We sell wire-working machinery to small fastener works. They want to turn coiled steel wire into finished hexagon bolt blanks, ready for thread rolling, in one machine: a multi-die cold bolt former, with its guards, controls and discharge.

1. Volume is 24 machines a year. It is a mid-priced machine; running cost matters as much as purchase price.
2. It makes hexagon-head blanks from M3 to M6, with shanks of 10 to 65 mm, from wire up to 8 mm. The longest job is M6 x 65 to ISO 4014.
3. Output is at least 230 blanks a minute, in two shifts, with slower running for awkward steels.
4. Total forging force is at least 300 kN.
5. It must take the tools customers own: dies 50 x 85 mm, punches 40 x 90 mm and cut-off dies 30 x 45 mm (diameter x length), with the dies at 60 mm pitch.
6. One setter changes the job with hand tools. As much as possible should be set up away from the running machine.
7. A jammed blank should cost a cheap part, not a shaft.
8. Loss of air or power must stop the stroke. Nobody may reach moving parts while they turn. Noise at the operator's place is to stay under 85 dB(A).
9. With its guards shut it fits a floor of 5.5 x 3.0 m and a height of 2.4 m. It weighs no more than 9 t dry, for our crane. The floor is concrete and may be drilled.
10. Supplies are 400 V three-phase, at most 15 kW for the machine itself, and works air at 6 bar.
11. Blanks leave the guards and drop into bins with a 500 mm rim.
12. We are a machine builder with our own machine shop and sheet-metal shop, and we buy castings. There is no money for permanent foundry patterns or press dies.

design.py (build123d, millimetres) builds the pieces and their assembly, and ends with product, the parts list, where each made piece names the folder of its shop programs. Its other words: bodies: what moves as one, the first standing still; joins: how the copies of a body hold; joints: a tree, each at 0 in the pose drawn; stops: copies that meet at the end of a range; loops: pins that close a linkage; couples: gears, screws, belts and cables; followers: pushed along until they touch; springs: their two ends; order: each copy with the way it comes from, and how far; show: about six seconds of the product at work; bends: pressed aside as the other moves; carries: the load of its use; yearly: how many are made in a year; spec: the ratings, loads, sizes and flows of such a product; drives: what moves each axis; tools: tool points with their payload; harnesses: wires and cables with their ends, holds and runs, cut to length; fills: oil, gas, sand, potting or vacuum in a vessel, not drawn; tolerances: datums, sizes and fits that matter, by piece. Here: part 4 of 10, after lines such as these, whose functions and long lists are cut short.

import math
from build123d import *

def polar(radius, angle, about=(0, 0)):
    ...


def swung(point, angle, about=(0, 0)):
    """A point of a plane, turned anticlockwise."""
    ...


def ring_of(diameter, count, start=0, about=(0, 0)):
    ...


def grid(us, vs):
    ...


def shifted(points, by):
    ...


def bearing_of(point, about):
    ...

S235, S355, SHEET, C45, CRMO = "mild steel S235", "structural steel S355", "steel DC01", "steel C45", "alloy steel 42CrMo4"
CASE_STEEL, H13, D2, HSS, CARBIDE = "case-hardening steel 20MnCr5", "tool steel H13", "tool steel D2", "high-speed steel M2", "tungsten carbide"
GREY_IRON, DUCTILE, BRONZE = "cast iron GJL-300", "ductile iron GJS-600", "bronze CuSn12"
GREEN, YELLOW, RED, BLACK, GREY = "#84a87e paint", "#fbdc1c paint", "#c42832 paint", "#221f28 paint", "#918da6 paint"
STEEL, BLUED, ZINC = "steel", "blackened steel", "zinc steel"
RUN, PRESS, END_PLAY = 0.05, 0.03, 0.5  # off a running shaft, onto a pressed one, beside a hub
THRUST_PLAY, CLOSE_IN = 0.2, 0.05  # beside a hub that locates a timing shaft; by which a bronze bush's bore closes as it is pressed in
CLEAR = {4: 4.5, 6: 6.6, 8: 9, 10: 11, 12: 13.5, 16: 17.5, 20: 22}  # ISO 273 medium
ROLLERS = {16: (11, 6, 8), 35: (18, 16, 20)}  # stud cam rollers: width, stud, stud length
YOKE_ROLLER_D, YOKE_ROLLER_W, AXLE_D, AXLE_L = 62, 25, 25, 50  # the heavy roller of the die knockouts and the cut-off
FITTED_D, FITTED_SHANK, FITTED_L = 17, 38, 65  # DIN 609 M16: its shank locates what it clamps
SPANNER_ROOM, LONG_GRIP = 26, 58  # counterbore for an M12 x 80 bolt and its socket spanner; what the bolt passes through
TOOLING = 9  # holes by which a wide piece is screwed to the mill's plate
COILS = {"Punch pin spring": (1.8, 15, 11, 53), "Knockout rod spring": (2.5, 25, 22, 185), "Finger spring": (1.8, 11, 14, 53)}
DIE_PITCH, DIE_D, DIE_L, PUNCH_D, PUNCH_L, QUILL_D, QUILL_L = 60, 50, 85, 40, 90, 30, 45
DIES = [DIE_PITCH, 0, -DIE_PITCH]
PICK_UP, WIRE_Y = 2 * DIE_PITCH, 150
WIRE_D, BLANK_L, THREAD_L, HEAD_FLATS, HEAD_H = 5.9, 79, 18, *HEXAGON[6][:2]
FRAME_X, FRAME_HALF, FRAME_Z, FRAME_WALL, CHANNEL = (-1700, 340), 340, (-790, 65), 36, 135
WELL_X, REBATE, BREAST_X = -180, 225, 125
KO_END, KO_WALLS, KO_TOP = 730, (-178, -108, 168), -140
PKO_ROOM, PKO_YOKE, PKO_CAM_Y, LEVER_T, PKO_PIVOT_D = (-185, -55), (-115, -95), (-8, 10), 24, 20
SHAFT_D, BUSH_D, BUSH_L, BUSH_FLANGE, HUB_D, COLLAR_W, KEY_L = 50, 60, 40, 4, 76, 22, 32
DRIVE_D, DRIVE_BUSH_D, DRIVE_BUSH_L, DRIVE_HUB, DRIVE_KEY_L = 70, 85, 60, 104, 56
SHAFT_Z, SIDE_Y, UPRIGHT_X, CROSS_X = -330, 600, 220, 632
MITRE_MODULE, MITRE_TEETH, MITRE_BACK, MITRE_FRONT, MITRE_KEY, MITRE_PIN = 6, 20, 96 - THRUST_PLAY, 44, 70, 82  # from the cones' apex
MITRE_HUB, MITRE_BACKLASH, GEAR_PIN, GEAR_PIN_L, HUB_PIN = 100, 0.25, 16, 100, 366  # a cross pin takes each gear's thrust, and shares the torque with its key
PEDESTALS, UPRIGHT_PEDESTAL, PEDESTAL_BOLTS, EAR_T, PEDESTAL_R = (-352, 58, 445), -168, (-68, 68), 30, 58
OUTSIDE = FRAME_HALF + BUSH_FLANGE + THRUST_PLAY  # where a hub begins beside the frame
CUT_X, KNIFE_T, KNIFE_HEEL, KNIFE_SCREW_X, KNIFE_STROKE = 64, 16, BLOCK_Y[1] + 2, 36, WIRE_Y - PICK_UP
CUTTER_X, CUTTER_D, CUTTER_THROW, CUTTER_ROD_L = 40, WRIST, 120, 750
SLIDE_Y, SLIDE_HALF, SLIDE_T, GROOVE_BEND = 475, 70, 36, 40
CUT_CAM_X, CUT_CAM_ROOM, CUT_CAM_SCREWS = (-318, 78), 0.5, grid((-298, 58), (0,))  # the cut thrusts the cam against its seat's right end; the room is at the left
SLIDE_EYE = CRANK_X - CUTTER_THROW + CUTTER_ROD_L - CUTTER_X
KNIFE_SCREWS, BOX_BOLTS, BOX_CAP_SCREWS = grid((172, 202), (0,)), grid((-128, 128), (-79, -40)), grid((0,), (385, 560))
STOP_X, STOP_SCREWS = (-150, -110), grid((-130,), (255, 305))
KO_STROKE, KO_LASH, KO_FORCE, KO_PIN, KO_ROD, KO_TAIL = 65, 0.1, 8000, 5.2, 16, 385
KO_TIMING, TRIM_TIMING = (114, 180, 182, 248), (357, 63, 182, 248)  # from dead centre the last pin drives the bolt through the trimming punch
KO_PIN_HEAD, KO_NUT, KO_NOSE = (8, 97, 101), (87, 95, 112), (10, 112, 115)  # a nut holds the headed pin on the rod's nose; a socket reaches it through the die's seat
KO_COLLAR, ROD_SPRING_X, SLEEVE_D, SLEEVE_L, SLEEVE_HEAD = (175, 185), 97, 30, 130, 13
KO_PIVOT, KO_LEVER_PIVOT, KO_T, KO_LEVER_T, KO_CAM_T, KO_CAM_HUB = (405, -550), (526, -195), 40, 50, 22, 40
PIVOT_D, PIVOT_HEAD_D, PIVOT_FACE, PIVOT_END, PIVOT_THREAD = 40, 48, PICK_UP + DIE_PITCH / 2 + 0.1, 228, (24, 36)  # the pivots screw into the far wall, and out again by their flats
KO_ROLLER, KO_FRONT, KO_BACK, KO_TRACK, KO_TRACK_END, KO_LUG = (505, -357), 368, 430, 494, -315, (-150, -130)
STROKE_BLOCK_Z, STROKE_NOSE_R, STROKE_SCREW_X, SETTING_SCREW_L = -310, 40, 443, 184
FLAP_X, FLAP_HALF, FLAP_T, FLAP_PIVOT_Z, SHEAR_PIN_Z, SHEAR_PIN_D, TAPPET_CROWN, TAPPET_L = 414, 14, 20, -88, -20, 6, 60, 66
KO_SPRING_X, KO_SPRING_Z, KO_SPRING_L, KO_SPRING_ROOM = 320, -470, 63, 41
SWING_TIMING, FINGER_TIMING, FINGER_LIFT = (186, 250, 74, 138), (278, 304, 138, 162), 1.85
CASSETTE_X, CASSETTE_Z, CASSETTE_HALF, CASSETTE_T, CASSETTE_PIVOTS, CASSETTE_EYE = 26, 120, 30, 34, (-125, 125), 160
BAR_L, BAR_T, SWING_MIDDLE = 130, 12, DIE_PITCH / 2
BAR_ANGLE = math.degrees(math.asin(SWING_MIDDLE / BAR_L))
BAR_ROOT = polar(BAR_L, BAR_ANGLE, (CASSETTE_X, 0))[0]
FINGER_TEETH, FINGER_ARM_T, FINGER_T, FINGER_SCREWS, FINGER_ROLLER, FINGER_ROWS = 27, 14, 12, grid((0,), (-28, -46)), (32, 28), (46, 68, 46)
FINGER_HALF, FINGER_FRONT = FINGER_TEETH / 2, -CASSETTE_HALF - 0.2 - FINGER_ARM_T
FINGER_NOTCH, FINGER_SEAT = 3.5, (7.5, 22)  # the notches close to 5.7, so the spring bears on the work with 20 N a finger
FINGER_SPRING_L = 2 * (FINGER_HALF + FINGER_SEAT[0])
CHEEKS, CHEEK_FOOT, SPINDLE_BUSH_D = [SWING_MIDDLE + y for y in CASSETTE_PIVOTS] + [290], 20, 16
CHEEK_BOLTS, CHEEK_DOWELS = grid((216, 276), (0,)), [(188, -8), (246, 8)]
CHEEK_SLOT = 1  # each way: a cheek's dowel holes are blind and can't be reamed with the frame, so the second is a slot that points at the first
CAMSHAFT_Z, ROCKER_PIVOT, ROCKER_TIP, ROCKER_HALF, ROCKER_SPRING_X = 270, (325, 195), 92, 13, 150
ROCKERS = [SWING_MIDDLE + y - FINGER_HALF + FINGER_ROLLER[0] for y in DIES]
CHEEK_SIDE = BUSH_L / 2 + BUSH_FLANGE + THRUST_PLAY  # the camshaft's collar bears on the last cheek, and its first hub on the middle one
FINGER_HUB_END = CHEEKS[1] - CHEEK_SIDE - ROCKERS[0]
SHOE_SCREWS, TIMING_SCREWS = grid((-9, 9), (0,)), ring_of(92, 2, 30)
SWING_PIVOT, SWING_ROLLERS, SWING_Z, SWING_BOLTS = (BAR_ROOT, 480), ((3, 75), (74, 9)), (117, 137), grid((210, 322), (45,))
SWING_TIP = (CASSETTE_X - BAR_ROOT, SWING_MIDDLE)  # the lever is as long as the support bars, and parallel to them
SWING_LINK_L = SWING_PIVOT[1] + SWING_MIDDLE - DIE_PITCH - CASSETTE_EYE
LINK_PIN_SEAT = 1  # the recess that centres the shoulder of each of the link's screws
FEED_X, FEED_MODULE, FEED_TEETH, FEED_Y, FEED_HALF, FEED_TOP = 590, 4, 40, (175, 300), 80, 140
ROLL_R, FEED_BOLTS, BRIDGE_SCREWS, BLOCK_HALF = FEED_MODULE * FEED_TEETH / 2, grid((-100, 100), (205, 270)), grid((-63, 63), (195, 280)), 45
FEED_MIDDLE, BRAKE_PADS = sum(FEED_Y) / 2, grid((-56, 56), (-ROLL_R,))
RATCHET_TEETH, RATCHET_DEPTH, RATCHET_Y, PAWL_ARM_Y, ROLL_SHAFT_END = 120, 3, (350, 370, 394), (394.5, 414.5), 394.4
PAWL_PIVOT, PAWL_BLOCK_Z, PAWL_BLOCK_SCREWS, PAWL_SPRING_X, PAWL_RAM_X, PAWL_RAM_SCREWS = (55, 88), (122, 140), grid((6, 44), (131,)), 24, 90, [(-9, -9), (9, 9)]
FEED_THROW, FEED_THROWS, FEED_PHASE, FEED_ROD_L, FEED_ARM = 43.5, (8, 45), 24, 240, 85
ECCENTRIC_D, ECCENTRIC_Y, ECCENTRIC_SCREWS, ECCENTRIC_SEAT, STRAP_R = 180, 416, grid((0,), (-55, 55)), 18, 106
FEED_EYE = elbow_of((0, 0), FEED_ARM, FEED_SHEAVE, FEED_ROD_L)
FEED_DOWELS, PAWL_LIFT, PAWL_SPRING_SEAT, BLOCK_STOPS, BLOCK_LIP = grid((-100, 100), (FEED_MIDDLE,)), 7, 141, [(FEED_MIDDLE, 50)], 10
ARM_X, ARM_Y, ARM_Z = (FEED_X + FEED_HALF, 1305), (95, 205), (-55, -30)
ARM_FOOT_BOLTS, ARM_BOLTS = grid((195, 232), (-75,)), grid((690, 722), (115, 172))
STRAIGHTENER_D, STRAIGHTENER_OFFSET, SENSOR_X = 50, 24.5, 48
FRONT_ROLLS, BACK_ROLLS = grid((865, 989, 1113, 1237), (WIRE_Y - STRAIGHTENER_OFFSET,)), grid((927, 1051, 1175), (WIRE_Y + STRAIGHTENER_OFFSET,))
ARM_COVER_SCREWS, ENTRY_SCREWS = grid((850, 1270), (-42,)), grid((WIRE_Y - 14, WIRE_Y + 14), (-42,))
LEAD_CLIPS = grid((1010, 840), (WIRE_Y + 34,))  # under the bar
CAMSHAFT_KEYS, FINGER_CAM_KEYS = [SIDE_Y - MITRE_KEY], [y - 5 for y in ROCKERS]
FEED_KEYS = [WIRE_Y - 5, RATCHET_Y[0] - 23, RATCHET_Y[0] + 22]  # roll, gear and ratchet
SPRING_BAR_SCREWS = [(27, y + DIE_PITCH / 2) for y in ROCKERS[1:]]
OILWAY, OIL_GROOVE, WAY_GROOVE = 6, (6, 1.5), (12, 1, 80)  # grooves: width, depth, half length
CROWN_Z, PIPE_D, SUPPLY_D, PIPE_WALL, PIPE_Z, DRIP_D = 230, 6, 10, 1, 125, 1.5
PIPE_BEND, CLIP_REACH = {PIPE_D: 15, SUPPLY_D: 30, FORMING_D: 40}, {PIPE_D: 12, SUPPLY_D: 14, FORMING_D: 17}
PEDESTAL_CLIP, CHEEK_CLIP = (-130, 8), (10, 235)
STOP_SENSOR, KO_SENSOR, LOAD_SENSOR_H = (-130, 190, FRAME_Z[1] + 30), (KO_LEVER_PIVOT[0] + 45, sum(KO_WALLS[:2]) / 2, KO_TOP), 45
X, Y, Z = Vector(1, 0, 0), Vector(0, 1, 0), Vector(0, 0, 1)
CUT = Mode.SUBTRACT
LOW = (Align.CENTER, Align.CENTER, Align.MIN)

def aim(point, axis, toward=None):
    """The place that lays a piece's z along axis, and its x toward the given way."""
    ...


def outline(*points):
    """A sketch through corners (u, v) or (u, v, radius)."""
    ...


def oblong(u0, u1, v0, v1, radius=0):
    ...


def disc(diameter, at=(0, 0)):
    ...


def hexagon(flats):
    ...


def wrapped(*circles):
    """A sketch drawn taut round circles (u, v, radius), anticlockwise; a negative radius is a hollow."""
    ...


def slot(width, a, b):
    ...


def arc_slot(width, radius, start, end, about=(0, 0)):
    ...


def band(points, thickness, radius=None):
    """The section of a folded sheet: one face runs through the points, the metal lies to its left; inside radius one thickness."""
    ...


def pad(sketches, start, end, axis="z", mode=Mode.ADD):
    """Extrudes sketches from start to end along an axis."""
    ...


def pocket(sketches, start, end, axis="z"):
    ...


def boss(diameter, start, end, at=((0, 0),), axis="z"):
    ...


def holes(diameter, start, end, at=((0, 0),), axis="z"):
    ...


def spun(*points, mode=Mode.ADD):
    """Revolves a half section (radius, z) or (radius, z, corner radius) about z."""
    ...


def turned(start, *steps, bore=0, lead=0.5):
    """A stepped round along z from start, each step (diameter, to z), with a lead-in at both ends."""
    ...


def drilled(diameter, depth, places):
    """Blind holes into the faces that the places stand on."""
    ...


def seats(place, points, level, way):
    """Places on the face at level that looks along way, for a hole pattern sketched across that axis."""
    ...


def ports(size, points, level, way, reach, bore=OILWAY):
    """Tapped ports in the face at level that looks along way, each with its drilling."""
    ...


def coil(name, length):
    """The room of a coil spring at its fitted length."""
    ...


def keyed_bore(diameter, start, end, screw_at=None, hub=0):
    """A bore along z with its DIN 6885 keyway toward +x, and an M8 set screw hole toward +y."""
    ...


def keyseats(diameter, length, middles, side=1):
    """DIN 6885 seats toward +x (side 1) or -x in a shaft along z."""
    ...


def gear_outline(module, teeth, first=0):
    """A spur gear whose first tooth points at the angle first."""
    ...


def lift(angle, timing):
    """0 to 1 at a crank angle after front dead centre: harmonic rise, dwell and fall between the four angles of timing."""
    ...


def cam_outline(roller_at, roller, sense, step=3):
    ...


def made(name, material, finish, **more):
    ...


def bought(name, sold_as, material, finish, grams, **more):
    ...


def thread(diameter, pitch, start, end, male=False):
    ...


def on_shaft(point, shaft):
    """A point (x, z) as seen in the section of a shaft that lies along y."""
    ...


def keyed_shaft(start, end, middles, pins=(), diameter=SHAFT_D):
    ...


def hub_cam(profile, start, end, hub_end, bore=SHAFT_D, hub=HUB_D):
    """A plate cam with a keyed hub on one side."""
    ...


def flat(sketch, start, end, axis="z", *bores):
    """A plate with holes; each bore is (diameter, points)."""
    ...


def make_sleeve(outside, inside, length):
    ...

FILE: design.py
@made("Knife", HSS, STEEL)
def make_knife():
    with BuildPart() as knife:
        pad(outline((PICK_UP - 18, -18, 16), (KNIFE_HEEL, -22), (KNIFE_HEEL, 22), (PICK_UP - 18, 18, 16)), 0, KNIFE_T - 0.1, "x")
        holes(WIRE_D + 0.2, 0, KNIFE_T, [(PICK_UP, 0)], "x")
        with Locations(aim((0, PICK_UP, 0), X)):
            Cone(WIRE_D / 2 + 0.4, WIRE_D / 2 + 0.1, KNIFE_T / 2, align=LOW, mode=CUT)  # bevel behind the edge
        holes(8, 0, KNIFE_T, KNIFE_SCREWS, "x")
    return knife.part


@made("Cutter bar", CRMO, STEEL)
def make_cutter_bar():
    pin, seat = SLIDE_Y - KNIFE_STROKE / 2, CUT_X - KNIFE_T - CUTTER_X
    with BuildPart() as bar:
        boss(CUTTER_D - RUN, PICK_UP + 38, pin + 35, axis="y")
        pocket(oblong(seat, CUTTER_D, PICK_UP, KNIFE_HEEL), -CUTTER_D, CUTTER_D)  # its shoulder backs the knife in the cut
        pocket(oblong(pin - 98, pin + 50, -SLIDE_T / 2 - 0.1, SLIDE_T / 2 + 0.1, 11), -CUTTER_D, CUTTER_D, "x")
        holes(32, -CUTTER_D, CUTTER_D, [(0, pin)])  # two bushes carry the roller's axle, and hold the roller between them
        holes(CLEAR[8], -CUTTER_D, seat, KNIFE_SCREWS, "x")
        holes(15, -CUTTER_D, KNIFE_SCREW_X - CUTTER_X, KNIFE_SCREWS, "x")  # the key reaches the knife's screws from the tool space
    return bar.part


def cutter_groove():
    """A ramp of 30 degrees between two dwells."""
    out, back, r = -KNIFE_STROKE / 2, KNIFE_STROKE / 2, YOKE_ROLLER_D / 2 + 0.1
    ends = [(10, out), (-2 * CUTTER_THROW - 10, back)]
    pocket(band(shifted([ends[0], (-52.5, out), (-104.5, back), ends[1]], (0, r)), 2 * r, GROOVE_BEND - r), -SLIDE_T, SLIDE_T)
    holes(2 * r, -SLIDE_T, SLIDE_T, ends)


@made("Cam slide", CASE_STEEL, STEEL)
def make_cam_slide():
    with BuildPart() as slide:
        pad(oblong(SLIDE_EYE - 28, 110, -SLIDE_HALF, SLIDE_HALF), -SLIDE_T / 2, SLIDE_T / 2)
        cutter_groove()
        pocket(oblong(*CUT_CAM_X, 0, 2 * SLIDE_HALF, 6), -SLIDE_T, SLIDE_T)
        pocket(oblong(SLIDE_EYE - 40, SLIDE_EYE + 35, -13, 13, 5), -SLIDE_T, SLIDE_T)
        holes(AXLE_D, -SLIDE_HALF, SLIDE_HALF, [(SLIDE_EYE, 0)], "y")
        holes(12, -30, 0, CUT_CAM_SCREWS, "y")
    return slide.part


@made("Cut-off cam", D2, STEEL)
def make_cut_off_cam():
    with BuildPart() as cam:
        pad(oblong(CUT_CAM_X[0] + CUT_CAM_ROOM, CUT_CAM_X[1], 0, SLIDE_HALF - 0.5, 7), -SLIDE_T / 2, SLIDE_T / 2)
        cutter_groove()
        holes(CLEAR[12], 0, SLIDE_HALF, CUT_CAM_SCREWS, "y")
        holes(SPANNER_ROOM, LONG_GRIP, SLIDE_HALF, CUT_CAM_SCREWS, "y")
    return cam.part


@made("Cutter rod", C45, RED)
def make_cutter_rod():
    with BuildPart() as rod:
        pad(wrapped((0, 0, 30), (CUTTER_ROD_L, 0, 27)), -LEVER_T / 2, LEVER_T / 2, "y")
        holes(32, -LEVER_T, LEVER_T, [(0, 0), (CUTTER_ROD_L, 0)], "y")
        holes(40, 4.5, LEVER_T, axis="y")  # sinks the head of the crank pin
    return rod.part


@made("Cutter box", GREY_IRON, RED)
def make_cutter_box():
    top, ear = SLIDE_T / 2 + RUN, FRAME_HALF + EAR_T
    with BuildPart() as box:
        pad(outline((-148, FRAME_HALF), (148, FRAME_HALF), (148, ear), (105, ear, 8), (105, 575), (-105, 575), (-105, ear, 8), (-148, ear)), -95, top)
        pocket(oblong(SLIDE_Y - SLIDE_HALF - RUN, SLIDE_Y + SLIDE_HALF + RUN, -top, top), -105, 105, "x")
        pocket(oblong(-44, 44, -44, top), FRAME_HALF, 575, "y")
        holes(CLEAR[16], FRAME_HALF, ear, BOX_BOLTS, "y")
        holes(TOOLING, -95, -44, grid((0,), (365, 560)))
        holes(12, top - 28, top, shifted(BOX_CAP_SCREWS, (-75, 0)) + shifted(BOX_CAP_SCREWS, (75, 0)))
    return box.part


@made("Cutter box cap", GREY_IRON, STEEL)
def make_cutter_box_cap():
    with BuildPart() as cap:
        pad(oblong(-29, 29, FRAME_HALF + EAR_T, 575), 0, 20)
        holes(CLEAR[12], 0, 20, BOX_CAP_SCREWS)
        pocket(slot(WAY_GROOVE[0], (0, SLIDE_Y - SLIDE_HALF + 4), (0, SLIDE_Y + SLIDE_HALF - 4)), 0, WAY_GROOVE[1])
        ports("G1/8", [(0, SLIDE_Y)], 20, Z, 20)
    return cap.part


@made("Wire stop bracket", C45, STEEL, threads=[thread(16, 2, (STOP_X[0], WIRE_Y, 0), (STOP_X[1], WIRE_Y, 0))])
def make_wire_stop_bracket():
    top = FRAME_Z[1]
    with BuildPart() as bracket:
        pad(outline((WIRE_Y - 20, -20, 12), (WIRE_Y + 22, -20, 12), (REBATE - 15, top, 10), (325, top), (325, top + 30), (WIRE_Y + 10, top + 30, 20), (WIRE_Y - 20, 30, 20)), *STOP_X, "x")
        holes(16, *STOP_X, [(WIRE_Y, 0)], "x")
        holes(CLEAR[12], top, top + 30, STOP_SCREWS)
        holes(20, top + 20, top + 30, STOP_SCREWS)
        drilled(8, 20, [Pos(*STOP_SENSOR)])
    return bracket.part


@made("Wire stop", CRMO, STEEL, threads=[thread(16, 2, -182, -58, True)])
def make_wire_stop():
    with BuildPart() as stop:
        turned(-182, (16, -52), (7, 0))
    return stop.part


@made("Wire tube", C45, STEEL)
def make_wire_tube():
    with BuildPart() as guide:
        turned(-25, (16 + PRESS, 0), (14, FEED_X - FRAME_X[1] - ROLL_R - 2), bore=9)
    return guide.part


# ---- Die knockout
@made("Knockout pin", HSS, STEEL)
def make_knockout_pin():
    head, neck, end = KO_PIN_HEAD
    with BuildPart() as pin:
        turned(0, (KO_PIN + 0.02, neck), (head, end), lead=0.2)
    return pin.part


@made("Knockout pin nut", CRMO, BLUED, threads=[thread(KO_NOSE[0], 1, KO_NUT[2], KO_PIN_HEAD[2] - 1)])
def make_knockout_pin_nut():
    start, body, end = KO_NUT
    with BuildPart() as nut:
        turned(body, (KO_ROD - 1, end))
        pad(hexagon(10), start, body)
        holes(5.3, start, end)
        holes(KO_NOSE[0], KO_PIN_HEAD[1], end)
    return nut.part

@made("Knockout rod", CRMO, STEEL, threads=[thread(KO_NOSE[0], 1, KO_PIN_HEAD[2], KO_NOSE[1], True)])
def make_knockout_rod():
    size, threaded, shoulder = KO_NOSE
    with BuildPart() as rod:
        turned(KO_PIN_HEAD[2], (size, threaded), (size - 1.5, shoulder), (KO_ROD - RUN, KO_COLLAR[0]), (25.9, KO_COLLAR[1]), (KO_ROD - RUN, KO_TAIL), lead=0.6)
        holes(4, -KO_ROD, KO_ROD, [(0, KO_TAIL - 20)], "y")  # for a tommy bar, while the nut is turned
    return rod.part


@made("Knockout rod spring", "spring steel", BLUED)
def make_knockout_rod_spring():
    return coil("Knockout rod spring", KO_COLLAR[0] - ROD_SPRING_X)


@made("Backing sleeve", CRMO, BLUED, threads=[thread(SLEEVE_D, 1.5, 0, SLEEVE_L - SLEEVE_HEAD - 2, True)])
def make_backing_sleeve():
    with BuildPart() as sleeve:
        turned(0, (SLEEVE_D, SLEEVE_L - SLEEVE_HEAD), lead=0)
        pad(hexagon(32), SLEEVE_L - SLEEVE_HEAD, SLEEVE_L)
        holes(KO_ROD, 0, SLEEVE_L)
    return sleeve.part


@bought("Sleeve lock nut", "slotted lock nut KM6, M30 x 1.5, 45 x 7", C45, BLUED, 43, threads=[thread(SLEEVE_D, 1.5, 0, 7)])
def make_sleeve_lock_nut():
    with BuildPart() as nut:
        turned(0, (45, 7), bore=SLEEVE_D)
        pocket([Rot(0, 0, 45 + 90 * k) * oblong(20.5, 23, -2.5, 2.5) for k in range(4)], 0, 7)
    return nut.part


@made("Knockout rocker", CRMO, RED)
def make_knockout_rocker():
    (x, z), (under, over), half, seat = KO_PIVOT, KO_LUG, KO_T / 2, KO_SPRING_X + KO_SPRING_L
    front, top = FLAP_X - FLAP_HALF - 2, SHEAR_PIN_Z + 9
    lug = [(KO_BACK, under), (STROKE_SCREW_X + 15, under, 4), (STROKE_SCREW_X + 15, over, 4), (KO_BACK, over)]
    head = [(KO_BACK, top, 6), (front, top, 6), (front - 12, FLAP_PIVOT_Z, 100)]
    notch = [(seat - 4, KO_SPRING_Z + 29), (seat, KO_SPRING_Z + 23, 11), (seat, KO_SPRING_Z - 23, 11), (seat - 4, KO_SPRING_Z - 29)]
    with BuildPart() as rocker:
        pad(outline((x - 35, z - 35, 34), (x + 35, z - 35, 34), (x + 35, z + 20, 30), (KO_BACK, z + 50, 30), *lug, *head, (KO_FRONT, STROKE_BLOCK_Z, 300), *notch, (x - 35, z + 20, 30)), -half, half, "y")
        pocket(oblong(-FLAP_T / 2 - 0.1, FLAP_T / 2 + 0.1, FLAP_PIVOT_Z - FLAP_HALF - 9, 0, 8.5), KO_FRONT, KO_BACK, "x")
        holes(PIVOT_D + 6, -half, half, [KO_PIVOT], "y")
        holes(TOOLING, -half, half, grid((x - 2,), (-505, -420, -170)), "y")
        holes(12.5, under, over, [(STROKE_SCREW_X, 0)])
        holes(12, -half, half, [(FLAP_X, FLAP_PIVOT_Z)], "y")
        holes(SHEAR_PIN_D, -half, half, [(FLAP_X, SHEAR_PIN_Z)], "y")
    return rocker.part


@made("Tappet flap", CRMO, BLUED, threads=[thread(12, 1.75, (FLAP_X - FLAP_HALF, 0, 0), (FLAP_X + FLAP_HALF, 0, 0))])
def make_tappet_flap():
    front, back, foot = FLAP_X - FLAP_HALF, FLAP_X + FLAP_HALF, FLAP_PIVOT_Z - FLAP_HALF
    with BuildPart() as flap:
        pad(outline((front, foot, 13), (back, foot, 13), (back, 14, 3), (front, 14, 3)), -FLAP_T / 2, FLAP_T / 2, "y")
        holes(12.2, -FLAP_T, FLAP_T, [(FLAP_X, FLAP_PIVOT_Z)], "y")
        holes(SHEAR_PIN_D, -FLAP_T, FLAP_T, [(FLAP_X, SHEAR_PIN_Z)], "y")
        holes(12, front, back, axis="x")
    return flap.part


@made("Shear pin", C45, STEEL)
def make_shear_pin():
    with BuildPart() as pin:
        turned(-KO_T / 2, (SHEAR_PIN_D + 0.01, KO_T / 2))
    return pin.part


@made("Tappet", CRMO, BLUED, threads=[thread(12, 1.75, 10, TAPPET_L - 8, True)])
def make_tappet():
    with BuildPart() as tappet:
        turned(0, (19, 7), (9.4, 10), (12, TAPPET_L - 8), lead=0)
        with Locations((0, 0, TAPPET_CROWN)):
            Sphere(TAPPET_CROWN, mode=Mode.INTERSECT)
        pad(hexagon(8), TAPPET_L - 8, TAPPET_L)
    return tappet.part


@made("Stroke block", CASE_STEEL, STEEL, threads=[thread(12, 1.75, (STROKE_SCREW_X, 0, STROKE_BLOCK_Z + 16), (STROKE_SCREW_X, 0, STROKE_BLOCK_Z - 16))])
def make_stroke_block():
    low, high, centre = STROKE_BLOCK_Z - 16, STROKE_BLOCK_Z + 16, (KO_TRACK - STROKE_NOSE_R, STROKE_BLOCK_Z)
    with BuildPart() as block:
        pad((oblong(KO_BACK, KO_TRACK + 1, low, high) & disc(2 * STROKE_NOSE_R, centre)).face(), -KO_T / 2, KO_T / 2, "y")
        holes(12, low, high, [(STROKE_SCREW_X, 0)])
    return block.part


@made("Setting screw", CRMO, BLUED, threads=[thread(12, 1.75, -SETTING_SCREW_L, -9, True), thread(12, 1.75, 17, 33, True)])
def make_setting_screw():  # for a knockout's stroke, where a nut clamps its collar under the rocker's lug, and for the belt's tension
    with BuildPart() as screw:
        turned(-SETTING_SCREW_L, (12, -9), (9.4, -6), (20, 0), (12, 14), (9.4, 17), (12, 33))
        pad(hexagon(8), 33, 41)
    return screw.part


@made("Knockout lever", CASE_STEEL, STEEL)
def make_knockout_lever():
    (x, z), (axle_x, axle_z), half = KO_LEVER_PIVOT, KO_ROLLER, KO_LEVER_T / 2
    hub = x - KO_TRACK
    with BuildPart() as lever:
        pad(outline((KO_TRACK, z + hub, 31), (KO_TRACK, KO_TRACK_END), (KO_TRACK + 1, axle_z + 28, 11), (axle_x - 23, axle_z + 12, 20), (axle_x - 23, axle_z - 23, 22), (axle_x + 20, axle_z - 23, 20),
                    (axle_x + 20, axle_z + 10, 40), (axle_x + 15, axle_z + 40, 80), (axle_x + 17, axle_z + 73, 80), (x + hub, z - 20, 60), (x + hub, z + hub, 31)), -half, half, "y")
        pocket(oblong(-YOKE_ROLLER_W / 2 - 0.1, YOKE_ROLLER_W / 2 + 0.1, axle_z - 40, axle_z + YOKE_ROLLER_D / 2 + 3), axle_x - 30, x + hub, "x")
        holes(PIVOT_D + 6, -half, half, [KO_LEVER_PIVOT], "y")
        holes(AXLE_D, -half, half, [KO_ROLLER], "y")
    return lever.part


@made("Knockout pivot", CRMO, STEEL, threads=[thread(PIVOT_THREAD[0], 3, PIVOT_END + 6, PIVOT_END + PIVOT_THREAD[1], True)])
def make_knockout_pivot():
    (size, length), start = PIVOT_THREAD, KO_WALLS[0] - 20
    with BuildPart() as pivot:
        turned(start, (PIVOT_HEAD_D - RUN, DIES[2] - DIE_PITCH / 2 - 0.2), (PIVOT_D - RUN, PIVOT_END), (size - 4.5, PIVOT_END + 6), (size, PIVOT_END + length), lead=1.5)
        pocket([oblong(18, 30, -30, 30), oblong(-30, -18, -30, 30)], start, start + 16)
    return pivot.part


@bought("Knockout spring", "die spring extra heavy duty, hole 40, rod 20, 76 long, 379 N/mm", "spring steel", "yellow paint", 310)
def make_knockout_spring():  # it works between 5 and 17% of its length, the long-life range of ISO 10243
    return make_sleeve(39, 21, KO_SPRING_L)


def knockout_swings(retreat):
    """The angles of the rocker and of the lever, with the tappet so far behind its forward end."""
    crown = (KO_TAIL + TAPPET_CROWN, 0)
    rocker = bearing_of(crown, KO_PIVOT) - math.degrees(math.acos((crown[0] + retreat - KO_PIVOT[0]) / math.dist(crown, KO_PIVOT)))
    nose = swung((KO_TRACK - STROKE_NOSE_R, STROKE_BLOCK_Z), -rocker, KO_PIVOT)
    aside = KO_LEVER_PIVOT[0] - KO_TRACK + STROKE_NOSE_R
    return rocker, bearing_of(KO_LEVER_PIVOT, nose) - math.degrees(math.acos(aside / math.dist(nose, KO_LEVER_PIVOT)))


def knockout_cam_roller(timing):
    def centre(angle):
        _, lever = knockout_swings((KO_STROKE + KO_LASH) * (1 - lift(angle, timing)))
        return on_shaft(swung(KO_ROLLER, lever, KO_LEVER_PIVOT), (CROSS_X, SHAFT_Z))
    return centre


def knockout_cam(timing):
    return hub_cam(cam_outline(knockout_cam_roller(timing), YOKE_ROLLER_D, 1), -KO_CAM_T / 2, KO_CAM_T / 2, KO_CAM_HUB, DRIVE_D, DRIVE_HUB)


@made("Knockout cam", CASE_STEEL, STEEL)
def make_knockout_cam():
    return knockout_cam(KO_TIMING)


@made("Trimming cam", CASE_STEEL, STEEL)
def make_trimming_cam():
    return knockout_cam(TRIM_TIMING)


# ---- Transfer
@made("Transfer cheek", S355, RED)
def make_transfer_cheek():
    foot, low, high = FRAME_Z[1], CASSETTE_Z - CASSETTE_T / 2, CASSETTE_Z + CASSETTE_T / 2
    with BuildPart() as cheek:
        pad(outline((175, foot), (312, foot), (312, 146, 30), (347, 175, 15), (347, 217, 10), (272, 217, 15), (265, CAMSHAFT_Z + 45, 36), (175, CAMSHAFT_Z + 45, 36), (175, high, 6.5),
                    (BAR_ROOT - 18, high), (BAR_ROOT - 18, low), (175, low, 6.5)), -BUSH_L / 2, BUSH_L / 2, "y")
        holes(BUSH_D, -BUSH_L, BUSH_L, [(UPRIGHT_X, CAMSHAFT_Z)], "y")
        holes(20, -BUSH_L, BUSH_L, [ROCKER_PIVOT], "y")
        holes(8, ROCKER_PIVOT[1], 217, [(ROCKER_PIVOT[0], 0)])
        holes(22, low, high, [(BAR_ROOT, 0)])
        holes(TOOLING, -BUSH_L, BUSH_L, [(246, 115), (200, 200), (285, 185)], "y")
        pocket([oblong(x - 16, x + 16, foot + CHEEK_FOOT, foot + CHEEK_FOOT + 58, 6.5) for x, _ in CHEEK_BOLTS], -BUSH_L, BUSH_L, "y")  # windows for its screws
        holes(CLEAR[12], foot, foot + CHEEK_FOOT, CHEEK_BOLTS)
        holes(12, foot, foot + CHEEK_FOOT + 2, CHEEK_DOWELS[:1])
        first, second = (Vector(point) for point in CHEEK_DOWELS)
        ends = [second + (first - second).normalized() * way for way in (-CHEEK_SLOT, CHEEK_SLOT)]
        pocket(slot(12 + RUN, *[(end.X, end.Y) for end in ends]), foot, foot + CHEEK_FOOT)
        ports("M8x1", [(UPRIGHT_X, 0)], CAMSHAFT_Z + 45, Z, 45, 4)
        drilled(4, 12, seats(Pos(), shifted([CHEEK_CLIP], (-CLIP_REACH[PIPE_D], 0)), 175, -X))
    return cheek.part


@made("Cassette", CRMO, "#b9ae92 steel")
def make_cassette():
    half = CASSETTE_HALF
    side = [(17, -143, 6), (17, -114, 10), (half, -95), (half, 95), (17, 114, 10), (17, 176, 12)]
    with BuildPart() as cassette:
        pad(outline(*side, *[(-p[0], *p[1:]) for p in side[::-1]]), -CASSETTE_T / 2, CASSETTE_T / 2)
        holes(16, -half, half, [(y + side * FINGER_HALF, 0) for y in DIES for side in (-1, 1)], "x")
        holes(22, -CASSETTE_T, CASSETTE_T, grid((0,), CASSETTE_PIVOTS))
        holes(16, -CASSETTE_T, CASSETTE_T, [(0, CASSETTE_EYE)])
        holes(20, CASSETTE_T / 2 - LINK_PIN_SEAT, CASSETTE_T, [(0, CASSETTE_EYE)])
    return cassette.part


@made("Guide bush", BRONZE, "bronze")
def make_guide_bush():  # carries a finger spindle
    with BuildPart() as bush:
        turned(0.1 - CASSETTE_HALF, (SPINDLE_BUSH_D + PRESS, CASSETTE_HALF - 0.1), bore=12)
    return bush.part


@made("Support bar", CRMO, STEEL)
def make_support_bar():
    with BuildPart() as bar:
        pad(slot(30, (0, 0), (-BAR_L, 0)), -BAR_T / 2, BAR_T / 2)
        holes(16, -BAR_T, BAR_T, [(0, 0), (-BAR_L, 0)])
        holes(8, 0, 16, [(0, 0), (-BAR_L, 0)], "y")
    return bar.part


@made("Support pin", CASE_STEEL, STEEL)
def make_support_pin():  # with its set screws slack it pulls out by its head, and frees the cassette
    half = CASSETTE_T / 2 + 0.1 + BAR_T
    with BuildPart() as pin:
        turned(-half, (16 - RUN, half), (24, half + 8))
    return pin.part


@made("Finger spindle", CRMO, STEEL)
def make_finger_spindle():
    back = CASSETTE_HALF + 0.2
    with BuildPart() as spindle:
        turned(FINGER_FRONT, (12 - RUN, back), (10 - RUN, max(FINGER_ROWS) + 5))
        pad(gear_outline(1, FINGER_TEETH), back, back + 10)
        holes(3, -6, 6, [(0, FINGER_FRONT + FINGER_ARM_T / 2)], "x")
        holes(3, -6, 6, grid((0,), FINGER_ROWS[:2]), "y")
    return spindle.part


@made("Finger arm", CRMO, STEEL)
def make_finger_arm():
    side, (seat, high), middle = [(6, -55, 3), (6, -14, 6), (10, -7, 6)], FINGER_SEAT, FINGER_ARM_T / 2
    horn = [(10, 6, 6), (seat + 6, 12, 6), (seat + 6, high + 9, 2), (seat - 3, high + 9, 2), (seat - 3, 11, 4.5), (-10, 11, 6)]
    with BuildPart() as arm:
        pad(outline(*side, *horn, *[(-u, v, r) for u, v, r in side[::-1]]), 0, FINGER_ARM_T)
        holes(12, 0, FINGER_ARM_T)
        holes(4, 0, FINGER_ARM_T, FINGER_SCREWS)
        holes(3, -10, 10, [(0, middle)], "x")
        holes(COILS["Finger spring"][1] + 0.5, seat - 3, seat, [(high, middle)], "x")
    return arm.part


@made("Finger", "tool steel O1", BLUED)
def make_finger():
    grip, low = 0.5 - FINGER_HALF, -CASSETTE_Z
    with BuildPart() as finger:
        pad(outline((-6, -20, 2), (-6, -62, 20), (grip, low + 12), (grip, low + FINGER_NOTCH), (grip + FINGER_NOTCH, low, 2.2), (grip, low - FINGER_NOTCH), (grip, low - 7),
                    (grip + 8, low - 7, 3), (6, -62, 20), (6, -20, 2)), -FINGER_T / 2, FINGER_T / 2)
        holes(CLEAR[4], -FINGER_T, FINGER_T, FINGER_SCREWS)
    return finger.part


@made("Finger spring", "spring steel", BLUED)
def make_finger_spring():
    return coil("Finger spring", FINGER_SPRING_L)


@made("Finger lever", CRMO, BLUED)
def make_finger_lever():
    with BuildPart() as lever:
        pad(wrapped((0, 0, 10), (*FINGER_ROLLER, 6.5)), -4, 4)
        holes(10, -4, 4)
        holes(ROLLERS[16][1], -4, 4, [FINGER_ROLLER])
        holes(3, -15, 15, axis="y")
    return lever.part


@made("Finger rocker", CRMO, RED)
def make_finger_rocker():
    tip, half = ROCKER_TIP - ROCKER_PIVOT[0], ROCKER_HALF
    with BuildPart() as rocker:
        pad(outline((tip - 18, -half), (-40, -half, 40), (-15, -20, 20), (20, -20, 19), (20, 20, 19), (-15, 20, 20), (-40, half, 40), (tip + 60, half, 60), (tip + 20, 1, 10), (tip - 18, 1)),
            -LEVER_T / 2, LEVER_T / 2, "y")
        holes(26, -LEVER_T, LEVER_T, axis="y")
        holes(ROLLERS[16][1], -LEVER_T, LEVER_T, [(UPRIGHT_X - ROCKER_PIVOT[0], 0)], "y")
        holes(CLEAR[6], -half, half, shifted(SHOE_SCREWS, (tip, 0)))
        holes(12, -half, 4 - half, [(ROCKER_SPRING_X - ROCKER_PIVOT[0], 0)])
    return rocker.part


@made("Rocker shoe", CASE_STEEL, STEEL)
def make_rocker_shoe():
    deep = ROCKER_PIVOT[1] - ROCKER_HALF - CASSETTE_Z - FINGER_ROLLER[1] - 8
    with BuildPart() as shoe:
        pad(oblong(-17, 17, -12, 12), -14, 0)
        pad(oblong(-17, -5, -40, 40), -deep, -14)
        holes(6, -14, 0, SHOE_SCREWS)
    return shoe.part


@made("Rocker spring bar", C45, BLUED)
def make_rocker_spring_bar():  # a comb, whose gaps keep the rockers over their rollers
    top = ROCKER_PIVOT[1] - FRAME_Z[1]
    seat = top - ROCKER_HALF + 4 - FINGER_SPRING_L
    with BuildPart() as bar:
        pad(outline((-10, 0), (40, 0), (40, 20), (10, 20), (10, top), (-10, top)), ROCKERS[2] - 21, ROCKERS[0] + 21, "y")
        pocket([oblong(y - LEVER_T / 2 - THRUST_PLAY, y + LEVER_T / 2 + THRUST_PLAY, seat + 15, top + 10, 6.5) for y in ROCKERS], -10, 10, "x")
        holes(12, seat, top, grid((0,), ROCKERS))
        holes(CLEAR[12], 0, 20, SPRING_BAR_SCREWS)
    return bar.part


@made("Rocker shaft", CASE_STEEL, STEEL)
def make_rocker_shaft():  # for the finger rockers, and for the lever of the punch knockout
    half = CASSETTE_PIVOTS[1] + 6
    with BuildPart() as shaft:
        turned(-half, (PKO_PIVOT_D - RUN, half), lead=1)
    return shaft.part


@made("Finger camshaft", CRMO, STEEL)
def make_finger_camshaft():
    collar = CHEEKS[2] + CHEEK_SIDE
    with BuildPart() as shaft:
        turned(CHEEKS[0] - 26, (SHAFT_D - RUN, collar), (64, collar + 12), (SHAFT_D - RUN, SIDE_Y - MITRE_FRONT), lead=1.5)
        keyseats(SHAFT_D, KEY_L, FINGER_CAM_KEYS + CAMSHAFT_KEYS)
        holes(GEAR_PIN, -SHAFT_D, SHAFT_D, [(0, SIDE_Y - MITRE_PIN)], "y")
    return shaft.part


@made("Finger cam hub", C45, BLUED)
def make_finger_cam_hub():
    with BuildPart() as hub:
        turned(-25, (70 - RUN, -13), (108, -3), (HUB_D, FINGER_HUB_END))
        holes(6, -13, -3, TIMING_SCREWS)
        keyed_bore(SHAFT_D, -25, FINGER_HUB_END, 6, HUB_D)
    return hub.part


def finger_cam_roller(angle):
    swing = math.degrees(FINGER_LIFT * lift(angle, FINGER_TIMING) / (ROCKER_PIVOT[0] - UPRIGHT_X))
    return on_shaft(swung((UPRIGHT_X, ROCKER_PIVOT[1]), swing, ROCKER_PIVOT), (UPRIGHT_X, CAMSHAFT_Z))


@made("Finger cam", CASE_STEEL, STEEL)
def make_finger_cam():
    with BuildPart() as cam:
        pad(cam_outline(finger_cam_roller, 16, 1), -25, -13)
        holes(70, -25, -13)
        pocket([arc_slot(CLEAR[6], 46, a - 20, a + 20) for a in (30, 210)], -25, -13)  # timing slots
    return cam.part


@made("Swing plate", S355, RED)
def make_swing_plate():
    top, ear = FRAME_Z[1], FRAME_HALF + EAR_T
    with BuildPart() as plate:
        pad(outline((191, FRAME_HALF), (339, FRAME_HALF), (339, ear), (298, ear, 8.5), (262, SIDE_Y + 45, 38), (182, SIDE_Y + 45, 38), (108, 448, 32), (237, 448, 10), (237, ear, 8.5), (191, ear)),
            top - BUSH_L, top)
        pocket(oblong(100, 175, 400, SIDE_Y + 50), top - BUSH_L, top - 25)  # clears the cutter box
        holes(BUSH_D, 0, top, [(UPRIGHT_X, SIDE_Y)])
        holes(35, 0, top, [SWING_PIVOT])
        holes(TOOLING, 0, top, [(265, 410), (215, 530)])
        holes(FITTED_D, FRAME_HALF, ear, SWING_BOLTS, "y")
        ports("M8x1", [(UPRIGHT_X, top - BUSH_L / 2)], SIDE_Y + 45, Y, 45, 4)
    return plate.part


@made("Swing post", C45, BLUED)
def make_swing_post():
    high = SWING_Z[0] - FRAME_Z[1]
    with BuildPart() as post:
        turned(-25, (35 + PRESS, 0), (45, high), lead=1)
        holes(20, high - 36, high)
    return post.part


@made("Swing lever", CRMO, RED)
def make_swing_lever():
    first, second = SWING_ROLLERS
    with BuildPart() as lever:
        pad(wrapped((0, 0, 28), (*second, 17), (43, 50, -20), (*first, 17), (-45, 55, -20), (*SWING_TIP, 17)), 0.1, 19.9)
        boss(28, 0.1, 20, [SWING_TIP])
        holes(32, 0, 20)
        holes(ROLLERS[35][1], 0, 20, SWING_ROLLERS)
        holes(16, 0, 20, [SWING_TIP])
        holes(20, 20 - LINK_PIN_SEAT, 20, [SWING_TIP])
    return lever.part


@made("Swing link", CRMO, STEEL)
def make_swing_link():
    with BuildPart() as link:
        pad(slot(36, (0, 0), (0, SWING_LINK_L)), 6, 19)
        holes(26, 0, LEVER_T, [(0, 0), (0, SWING_LINK_L)])
    return link.part


def swing_cam_roller(roller):
    return lambda angle: shifted([swung(roller, 2 * BAR_ANGLE * lift(angle, SWING_TIMING))], (SWING_PIVOT[0] - UPRIGHT_X, SWING_PIVOT[1] - SIDE_Y))[0]


@made("Swing cam", CASE_STEEL, STEEL)
def make_swing_cam():
    return hub_cam(cam_outline(swing_cam_roller(SWING_ROLLERS[0]), 35, -1), SWING_Z[1] + 2, SWING_Z[1] + 19, CAMSHAFT_Z - MITRE_BACK)


@made("Swing return cam", CASE_STEEL, STEEL)
def make_swing_return_cam():
    return hub_cam(cam_outline(swing_cam_roller(SWING_ROLLERS[1]), 35.3, -1), SWING_Z[0] - 19, SWING_Z[0] - 2, FRAME_Z[1] + BUSH_FLANGE + THRUST_PLAY)


# ---- Wire feed
def feed_housing_blank():
    side = [(118, KO_TOP), (118, KO_TOP + 25), (FEED_HALF, KO_TOP + 25, 8.5), (FEED_HALF, FEED_TOP), (BLOCK_HALF, FEED_TOP), (BLOCK_HALF, 20, 11)]
    return flat(outline(*side, *[(-p[0], *p[1:]) for p in side[::-1]]), *FEED_Y, "y")


@made("Feed housing", S355, RED)
def make_feed_housing():
    blank = feed_housing_blank()
    with BuildPart() as housing:
        add(blank)
        holes(BUSH_D, *FEED_Y, [(0, -ROLL_R)], "y")
        holes(25, FEED_Y[1] - 50, FEED_Y[1], BRAKE_PADS, "y")
        holes(TOOLING, *FEED_Y, grid((-45, 45), (-15,)), "y")
        holes(CLEAR[16], KO_TOP, KO_TOP + 25, FEED_BOLTS)
        holes(12, FEED_TOP - 28, FEED_TOP, BRIDGE_SCREWS)
        holes(12, -FEED_HALF, FEED_HALF, BLOCK_STOPS, "x")
        for start in (FEED_Y[0], FEED_Y[1] - BLOCK_LIP):  # rebates for the roll block's lips
            pocket(oblong(-BLOCK_HALF - BLOCK_LIP - 0.5, BLOCK_HALF + BLOCK_LIP + 0.5, 20, FEED_TOP + 20, 8.5), start, start + BLOCK_LIP, "y")
        holes(12, FEED_HALF - 28, FEED_HALF, ARM_FOOT_BOLTS, "x")
        holes(12, KO_TOP, KO_TOP + 25, FEED_DOWELS)
        ports("M8x1", [(FEED_MIDDLE, -ROLL_R)], -FEED_HALF, -X, FEED_HALF)
        holes(22, BLOCK_HALF, FEED_HALF, [(FEED_MIDDLE, ROLL_R + 2)], "x")  # reaches the roll block's nipple
    return housing.part


@made("Roll block", C45, STEEL)
def make_roll_block():
    half = BLOCK_HALF - RUN
    with BuildPart() as block:
        pad(oblong(-half - BLOCK_LIP, half + BLOCK_LIP, 32, ROLL_R + 52), *FEED_Y, "y")
        # Its lips embrace the housing's cheeks, and keep the overhung roll from tilting it
        pocket([oblong(*x, FEED_Y[0] + BLOCK_LIP - THRUST_PLAY / 2, FEED_Y[1] - BLOCK_LIP + THRUST_PLAY / 2) for x in ((half, FEED_HALF), (-FEED_HALF, -half))], 0, FEED_TOP)
        holes(BUSH_D, *FEED_Y, [(0, ROLL_R)], "y")
        holes(16, ROLL_R, FEED_TOP, [(0, FEED_MIDDLE)])
        ports("M8x1", [(FEED_MIDDLE, ROLL_R)], half, X, half)
        for start in (-half, half - 7):
            pocket([slot(12.2, (y, z - 6), (y, z + 2)) for y, z in BLOCK_STOPS], start, start + 7, "x")
    return block.part


@made("Feed bridge", C45, RED)
def make_feed_bridge():
    cylinder = shifted(grid((-36, 36), (-36, 36)), (0, FEED_MIDDLE))
    with BuildPart() as bridge:
        pad(oblong(-FEED_HALF, FEED_HALF, *FEED_Y), 0, 25)
        holes(24, 0, 25, [(0, FEED_MIDDLE)])
        holes(CLEAR[12], 0, 25, BRIDGE_SCREWS)
        holes(CLEAR[10], 0, 25, cylinder)
        holes(18, 0, 11, cylinder)
    return bridge.part


ROLL_PORTS, PAWL_PORT = {"press": aim((0, -47.75, 54), -Y), "lift": aim((0, -47.75, 22), -Y)}, aim((0, 0, 45), Z)


def compact_cylinder(side, length, pitch, screw, rod, inlets):
    """An ISO 21287 cylinder with its rod end on z = 0."""
    with BuildPart() as body:
        pad(oblong(-side / 2, side / 2, -side / 2, side / 2, side / 10), 0, length)
        holes(screw, 0, 2 * screw + 2, grid((-pitch / 2, pitch / 2), (-pitch / 2, pitch / 2)))
        holes(rod + 0.1, 0, length - 8)
        drilled(5, 6, inlets)
    return body.part


ROLL_CYLINDER, PAWL_CYLINDER = "compact air cylinder 80 x 10, outside thread M16, 3016 N at 6 bar", "compact air cylinder 16 x 10, 120 N at 6 bar"


@bought("Roll cylinder", ROLL_CYLINDER, "aluminium", "aluminium", 1100, threads=[thread(10, 1.5, (x, y, 0), (x, y, 20)) for x, y in grid((-36, 36), (-36, 36))])
def make_roll_cylinder():
    return compact_cylinder(95.5, 64, 72, 10, 20, list(ROLL_PORTS.values()))


@bought("Roll cylinder rod", ROLL_CYLINDER, "stainless steel", "stainless steel", 220, threads=[thread(16, 1.5, -51, -33, True)])
def make_roll_cylinder_rod():
    with BuildPart() as rod:
        turned(-51, (16, -33), (20, 52))
    return rod.part


@bought("Pawl cylinder", PAWL_CYLINDER, "aluminium", "aluminium", 70, threads=[thread(4, 0.7, (x, y, 0), (x, y, 9)) for x, y in grid((-9, 9), (-9, 9))])
def make_pawl_cylinder():
    return compact_cylinder(29, 45, 18, 4, 8, [PAWL_PORT])


@bought("Pawl cylinder rod", PAWL_CYLINDER, "stainless steel", "stainless steel", 28)
def make_pawl_cylinder_rod():
    with BuildPart() as rod:
        turned(-37, (8, 37), lead=1)
    return rod.part


@made("Lower roll shaft", CRMO, STEEL)
def make_lower_roll_shaft():
    plain = keyed_shaft(WIRE_Y - 32, ROLL_SHAFT_END, FEED_KEYS)
    with BuildPart() as shaft:
        add(plain)
        holes(20, ROLL_SHAFT_END - 36, ROLL_SHAFT_END)  # for the pivot of the pawl's arm
    return shaft.part


@made("Upper roll shaft", CRMO, STEEL)
def make_upper_roll_shaft():
    return keyed_shaft(WIRE_Y - 32, RATCHET_Y[0], FEED_KEYS[:2])


@made("Feed roll", D2, STEEL)
def make_feed_roll():
    end = FEED_Y[0] - BUSH_FLANGE - END_PLAY
    with BuildPart() as roll:
        turned(WIRE_Y - 32, (HUB_D, WIRE_Y - 12), (2 * ROLL_R - 1, WIRE_Y + 12), (HUB_D, end))
        with Locations((0, 0, WIRE_Y)):
            Torus(ROLL_R, WIRE_D / 2, mode=CUT)
        holes(18, WIRE_Y - 12, WIRE_Y + 12, ring_of(112, 4, 45))
        keyed_bore(SHAFT_D, WIRE_Y - 32, end, WIRE_Y - 22, HUB_D)
    return roll.part


@made("Feed gear", C45, STEEL)
def make_feed_gear():
    start = FEED_Y[1] + BUSH_FLANGE + END_PLAY
    with BuildPart() as gear:
        pad(gear_outline(FEED_MODULE, FEED_TEETH, 90 / FEED_TEETH), start, RATCHET_Y[0] - 20)
        boss(HUB_D, start, RATCHET_Y[0])
        keyed_bore(SHAFT_D, start, RATCHET_Y[0], RATCHET_Y[0] - 10, HUB_D)
    return gear.part


@made("Feed brake pad", "phenolic laminate", "brown plastic")
def make_feed_brake_pad():
    with BuildPart() as brake:
        turned(0, (24.8, 16.5))
    return brake.part


@bought("Feed brake spring", "die spring medium duty, hole 25, rod 12.5, 44 long, 95 N/mm", "spring steel", "blue paint", 60)
def make_feed_brake_spring():
    return make_sleeve(24, 13.5, 38)


def ratchet_points():
    return [polar(radius, 360 * k / RATCHET_TEETH - land) for k in range(RATCHET_TEETH) for radius, land in ((ROLL_R, 0.4), (ROLL_R, 0), (ROLL_R - RATCHET_DEPTH, 0))]


@made("Ratchet", CASE_STEEL, STEEL)
def make_ratchet():
    with BuildPart() as ratchet:
        pad(outline(*ratchet_points()), RATCHET_Y[1], RATCHET_Y[2] - 3)
        boss(HUB_D, *RATCHET_Y[::2])
        keyed_bore(SHAFT_D, RATCHET_Y[0], RATCHET_Y[2], RATCHET_Y[0] + 10, HUB_D)
    return ratchet.part


@made("Pawl arm", C45, STEEL)
def make_pawl_arm():
    with BuildPart() as arm:
        pad(wrapped((0, 0, 44), (*PAWL_PIVOT, 18), (*PAWL_BLOCK_SCREWS[1], 12), (*PAWL_BLOCK_SCREWS[0], 12), (*FEED_EYE, 20)), *PAWL_ARM_Y, "y")
        holes(32, *PAWL_ARM_Y, axis="y")
        holes(40, PAWL_ARM_Y[1] - 1, PAWL_ARM_Y[1], axis="y")  # clears the head of its pivot
        holes(16, *PAWL_ARM_Y, [PAWL_PIVOT, FEED_EYE], "y")
        holes(6, *PAWL_ARM_Y, PAWL_BLOCK_SCREWS, "y")
        holes(TOOLING, *PAWL_ARM_Y, [(-47, -25), (18, 62)], "y")
    return arm.part


@made("Pawl", CASE_STEEL, BLUED)
def make_pawl():
    with BuildPart() as pawl:
        pad(outline((-54.8, -10.6), (-48, -3.5, 4), (-12, -14, 8), (14, -14, 8), (44, 4, 3), (44, 13, 3), (20, 13, 10), (0, 19, 16), (-20, 13, 10), (-54.8, 13, 4)), 0.1, 24.9, "y")
        holes(20, 0, 25, axis="y")
    return pawl.part


@made("Pawl block", C45, BLUED)
def make_pawl_block():
    cylinder, (low, high), top = shifted(PAWL_RAM_SCREWS, (PAWL_RAM_X, -15)), PAWL_BLOCK_Z, PAWL_SPRING_SEAT + 5
    with BuildPart() as block:
        pad(outline((-6, low), (PAWL_RAM_X + 16, low), (PAWL_RAM_X + 16, high), (PAWL_SPRING_X + 30, high, 20), (PAWL_SPRING_X + 14, top, 10), (-6, top, 10)), -30, 0, "y")
        holes(CLEAR[6], -30, 0, PAWL_BLOCK_SCREWS, "y")
        holes(11, -30, -13, PAWL_BLOCK_SCREWS, "y")
        holes(16, low, PAWL_SPRING_SEAT, [(PAWL_SPRING_X, -13)])
        holes(9, *PAWL_BLOCK_Z, [(PAWL_RAM_X, -15)])
        holes(CLEAR[4], *PAWL_BLOCK_Z, cylinder)
    return block.part


@made("Feed flange", C45, BLUED)
def make_feed_flange():  # pinned, it also takes the thrust of the cross shaft's mitre gear
    screws = [swung(p, -FEED_PHASE) for p in ECCENTRIC_SCREWS]
    with BuildPart() as flange:
        turned(OUTSIDE, (DRIVE_HUB, ECCENTRIC_Y - 32), (140, ECCENTRIC_Y))
        holes(12, ECCENTRIC_Y - 28, ECCENTRIC_Y, screws)
        keyed_bore(DRIVE_D, OUTSIDE, ECCENTRIC_Y)
        holes(GEAR_PIN, -DRIVE_HUB, DRIVE_HUB, [(0, HUB_PIN)], "y")
    return flange.part


@made("Feed eccentric", CASE_STEEL, STEEL)
def make_feed_eccentric():
    with BuildPart() as sheave:
        turned(0, (ECCENTRIC_D - 2 * RUN, 21.2), (ECCENTRIC_D + 16, 27))
        pocket([slot(width, *grid(FEED_THROWS, (v,))) for width, v in [(DRIVE_D + 1, 0), *[(CLEAR[12], v) for _, v in ECCENTRIC_SCREWS]]], 0, 27)  # feeds of 12 to 84
        pocket([slot(20, *grid(FEED_THROWS, (v,))) for _, v in ECCENTRIC_SCREWS], ECCENTRIC_SEAT, 27)
        holes(TOOLING, 0, 27, grid((-35,), (-60, 60)))
    return sheave.part


@made("Feed rod", DUCTILE, RED)
def make_feed_rod():
    with BuildPart() as rod:
        pad(wrapped((0, 0, STRAP_R), (66, 133, -40), (0, FEED_ROD_L, 22), (-66, 133, -40)), 1, 21, "y")
        holes(ECCENTRIC_D, 0, 22, axis="y")
        holes(26, 0, 22, [(0, FEED_ROD_L)], "y")
        holes(TOOLING, 0, 22, grid((0,), (115, 195)), "y")
        pad(outline((-34, 8 - STRAP_R), (-12, -STRAP_R - 3), (12, -STRAP_R - 3), (34, 8 - STRAP_R)), 1, 21, "y")
        ports("M8x1", [(0, 11)], -STRAP_R - 3, -Z, 30, 4)
    return rod.part


# ---- Wire straightener
@made("Straightener foot", S235, GREEN)
def make_straightener_foot():
    with BuildPart() as foot:
        pad(oblong(ARM_X[0], ARM_X[0] + 70, ARM_Y[0], 250), ARM_Z[0] - 40, ARM_Z[0])
        holes(CLEAR[12], ARM_X[0], ARM_X[0] + 70, ARM_FOOT_BOLTS, "x")
        holes(SPANNER_ROOM, ARM_X[0] + LONG_GRIP, ARM_X[0] + 70, ARM_FOOT_BOLTS, "x")
        holes(12, ARM_Z[0] - 40, ARM_Z[0], ARM_BOLTS)
    return foot.part

@made("Straightener bar", S235, GREEN)
def make_straightener_bar():
    with BuildPart() as bar:
        pad(oblong(ARM_X[0] + 2, ARM_X[1], *ARM_Y), *ARM_Z)
        holes(CLEAR[12], *ARM_Z, ARM_BOLTS)
        holes(10.2, *ARM_Z, BACK_ROLLS)
        pocket([slot(10.2, (x, y - 4), (x, y + 5)) for x, y in FRONT_ROLLS], *ARM_Z)
        holes(10, ARM_Y[0], FRONT_ROLLS[0][1], [(x, -42) for x, _ in FRONT_ROLLS], "y")
        holes(6, ARM_Y[1] - 16, ARM_Y[1], ARM_COVER_SCREWS, "y")
        holes(8, ARM_X[1] - 20, ARM_X[1], ENTRY_SCREWS, "x")
        holes(4, ARM_Z[0], ARM_Z[0] + 11, shifted(LEAD_CLIPS, (0, CLIP_REACH[10])))
    return bar.part


STRAIGHTENING_ROLL = "hardened straightening roll 50 x 20, V groove, on a needle bearing and an M10 stud"


@bought("Straightening roll", STRAIGHTENING_ROLL, "bearing steel 100Cr6", STEEL, 220)
def make_straightening_roll():
    r = STRAIGHTENER_D / 2
    with BuildPart() as roll:
        spun((8, -10), (r, -10), (r, -4.7), (r - 4.7, 0), (r, 4.7), (r, 10), (8, 10))
    return roll.part


@bought("Straightening stud", STRAIGHTENING_ROLL, "steel C45", STEEL, 130, threads=[thread(10, 1.5, ARM_Z[0] - 12, ARM_Z[0] + 2, True)])
def make_straightening_stud():
    with BuildPart() as stud:
        turned(ARM_Z[0] - 12, (10, ARM_Z[1]), (30, -10.1), (16 - RUN, 10.1), (24, 15))
    return stud.part


@made("Straightener cover", SHEET, GREEN)
def make_straightener_cover():
    with BuildPart() as cover:
        pad(band([(ARM_Y[1] + 2, ARM_Z[0]), (ARM_Y[1] + 2, 118), (ARM_Y[0] - 4, 118), (ARM_Y[0] - 4, -6)], 2), 812, ARM_X[1], "x")
        holes(CLEAR[6], ARM_Y[1], ARM_Y[1] + 2, ARM_COVER_SCREWS, "y")
    return cover.part
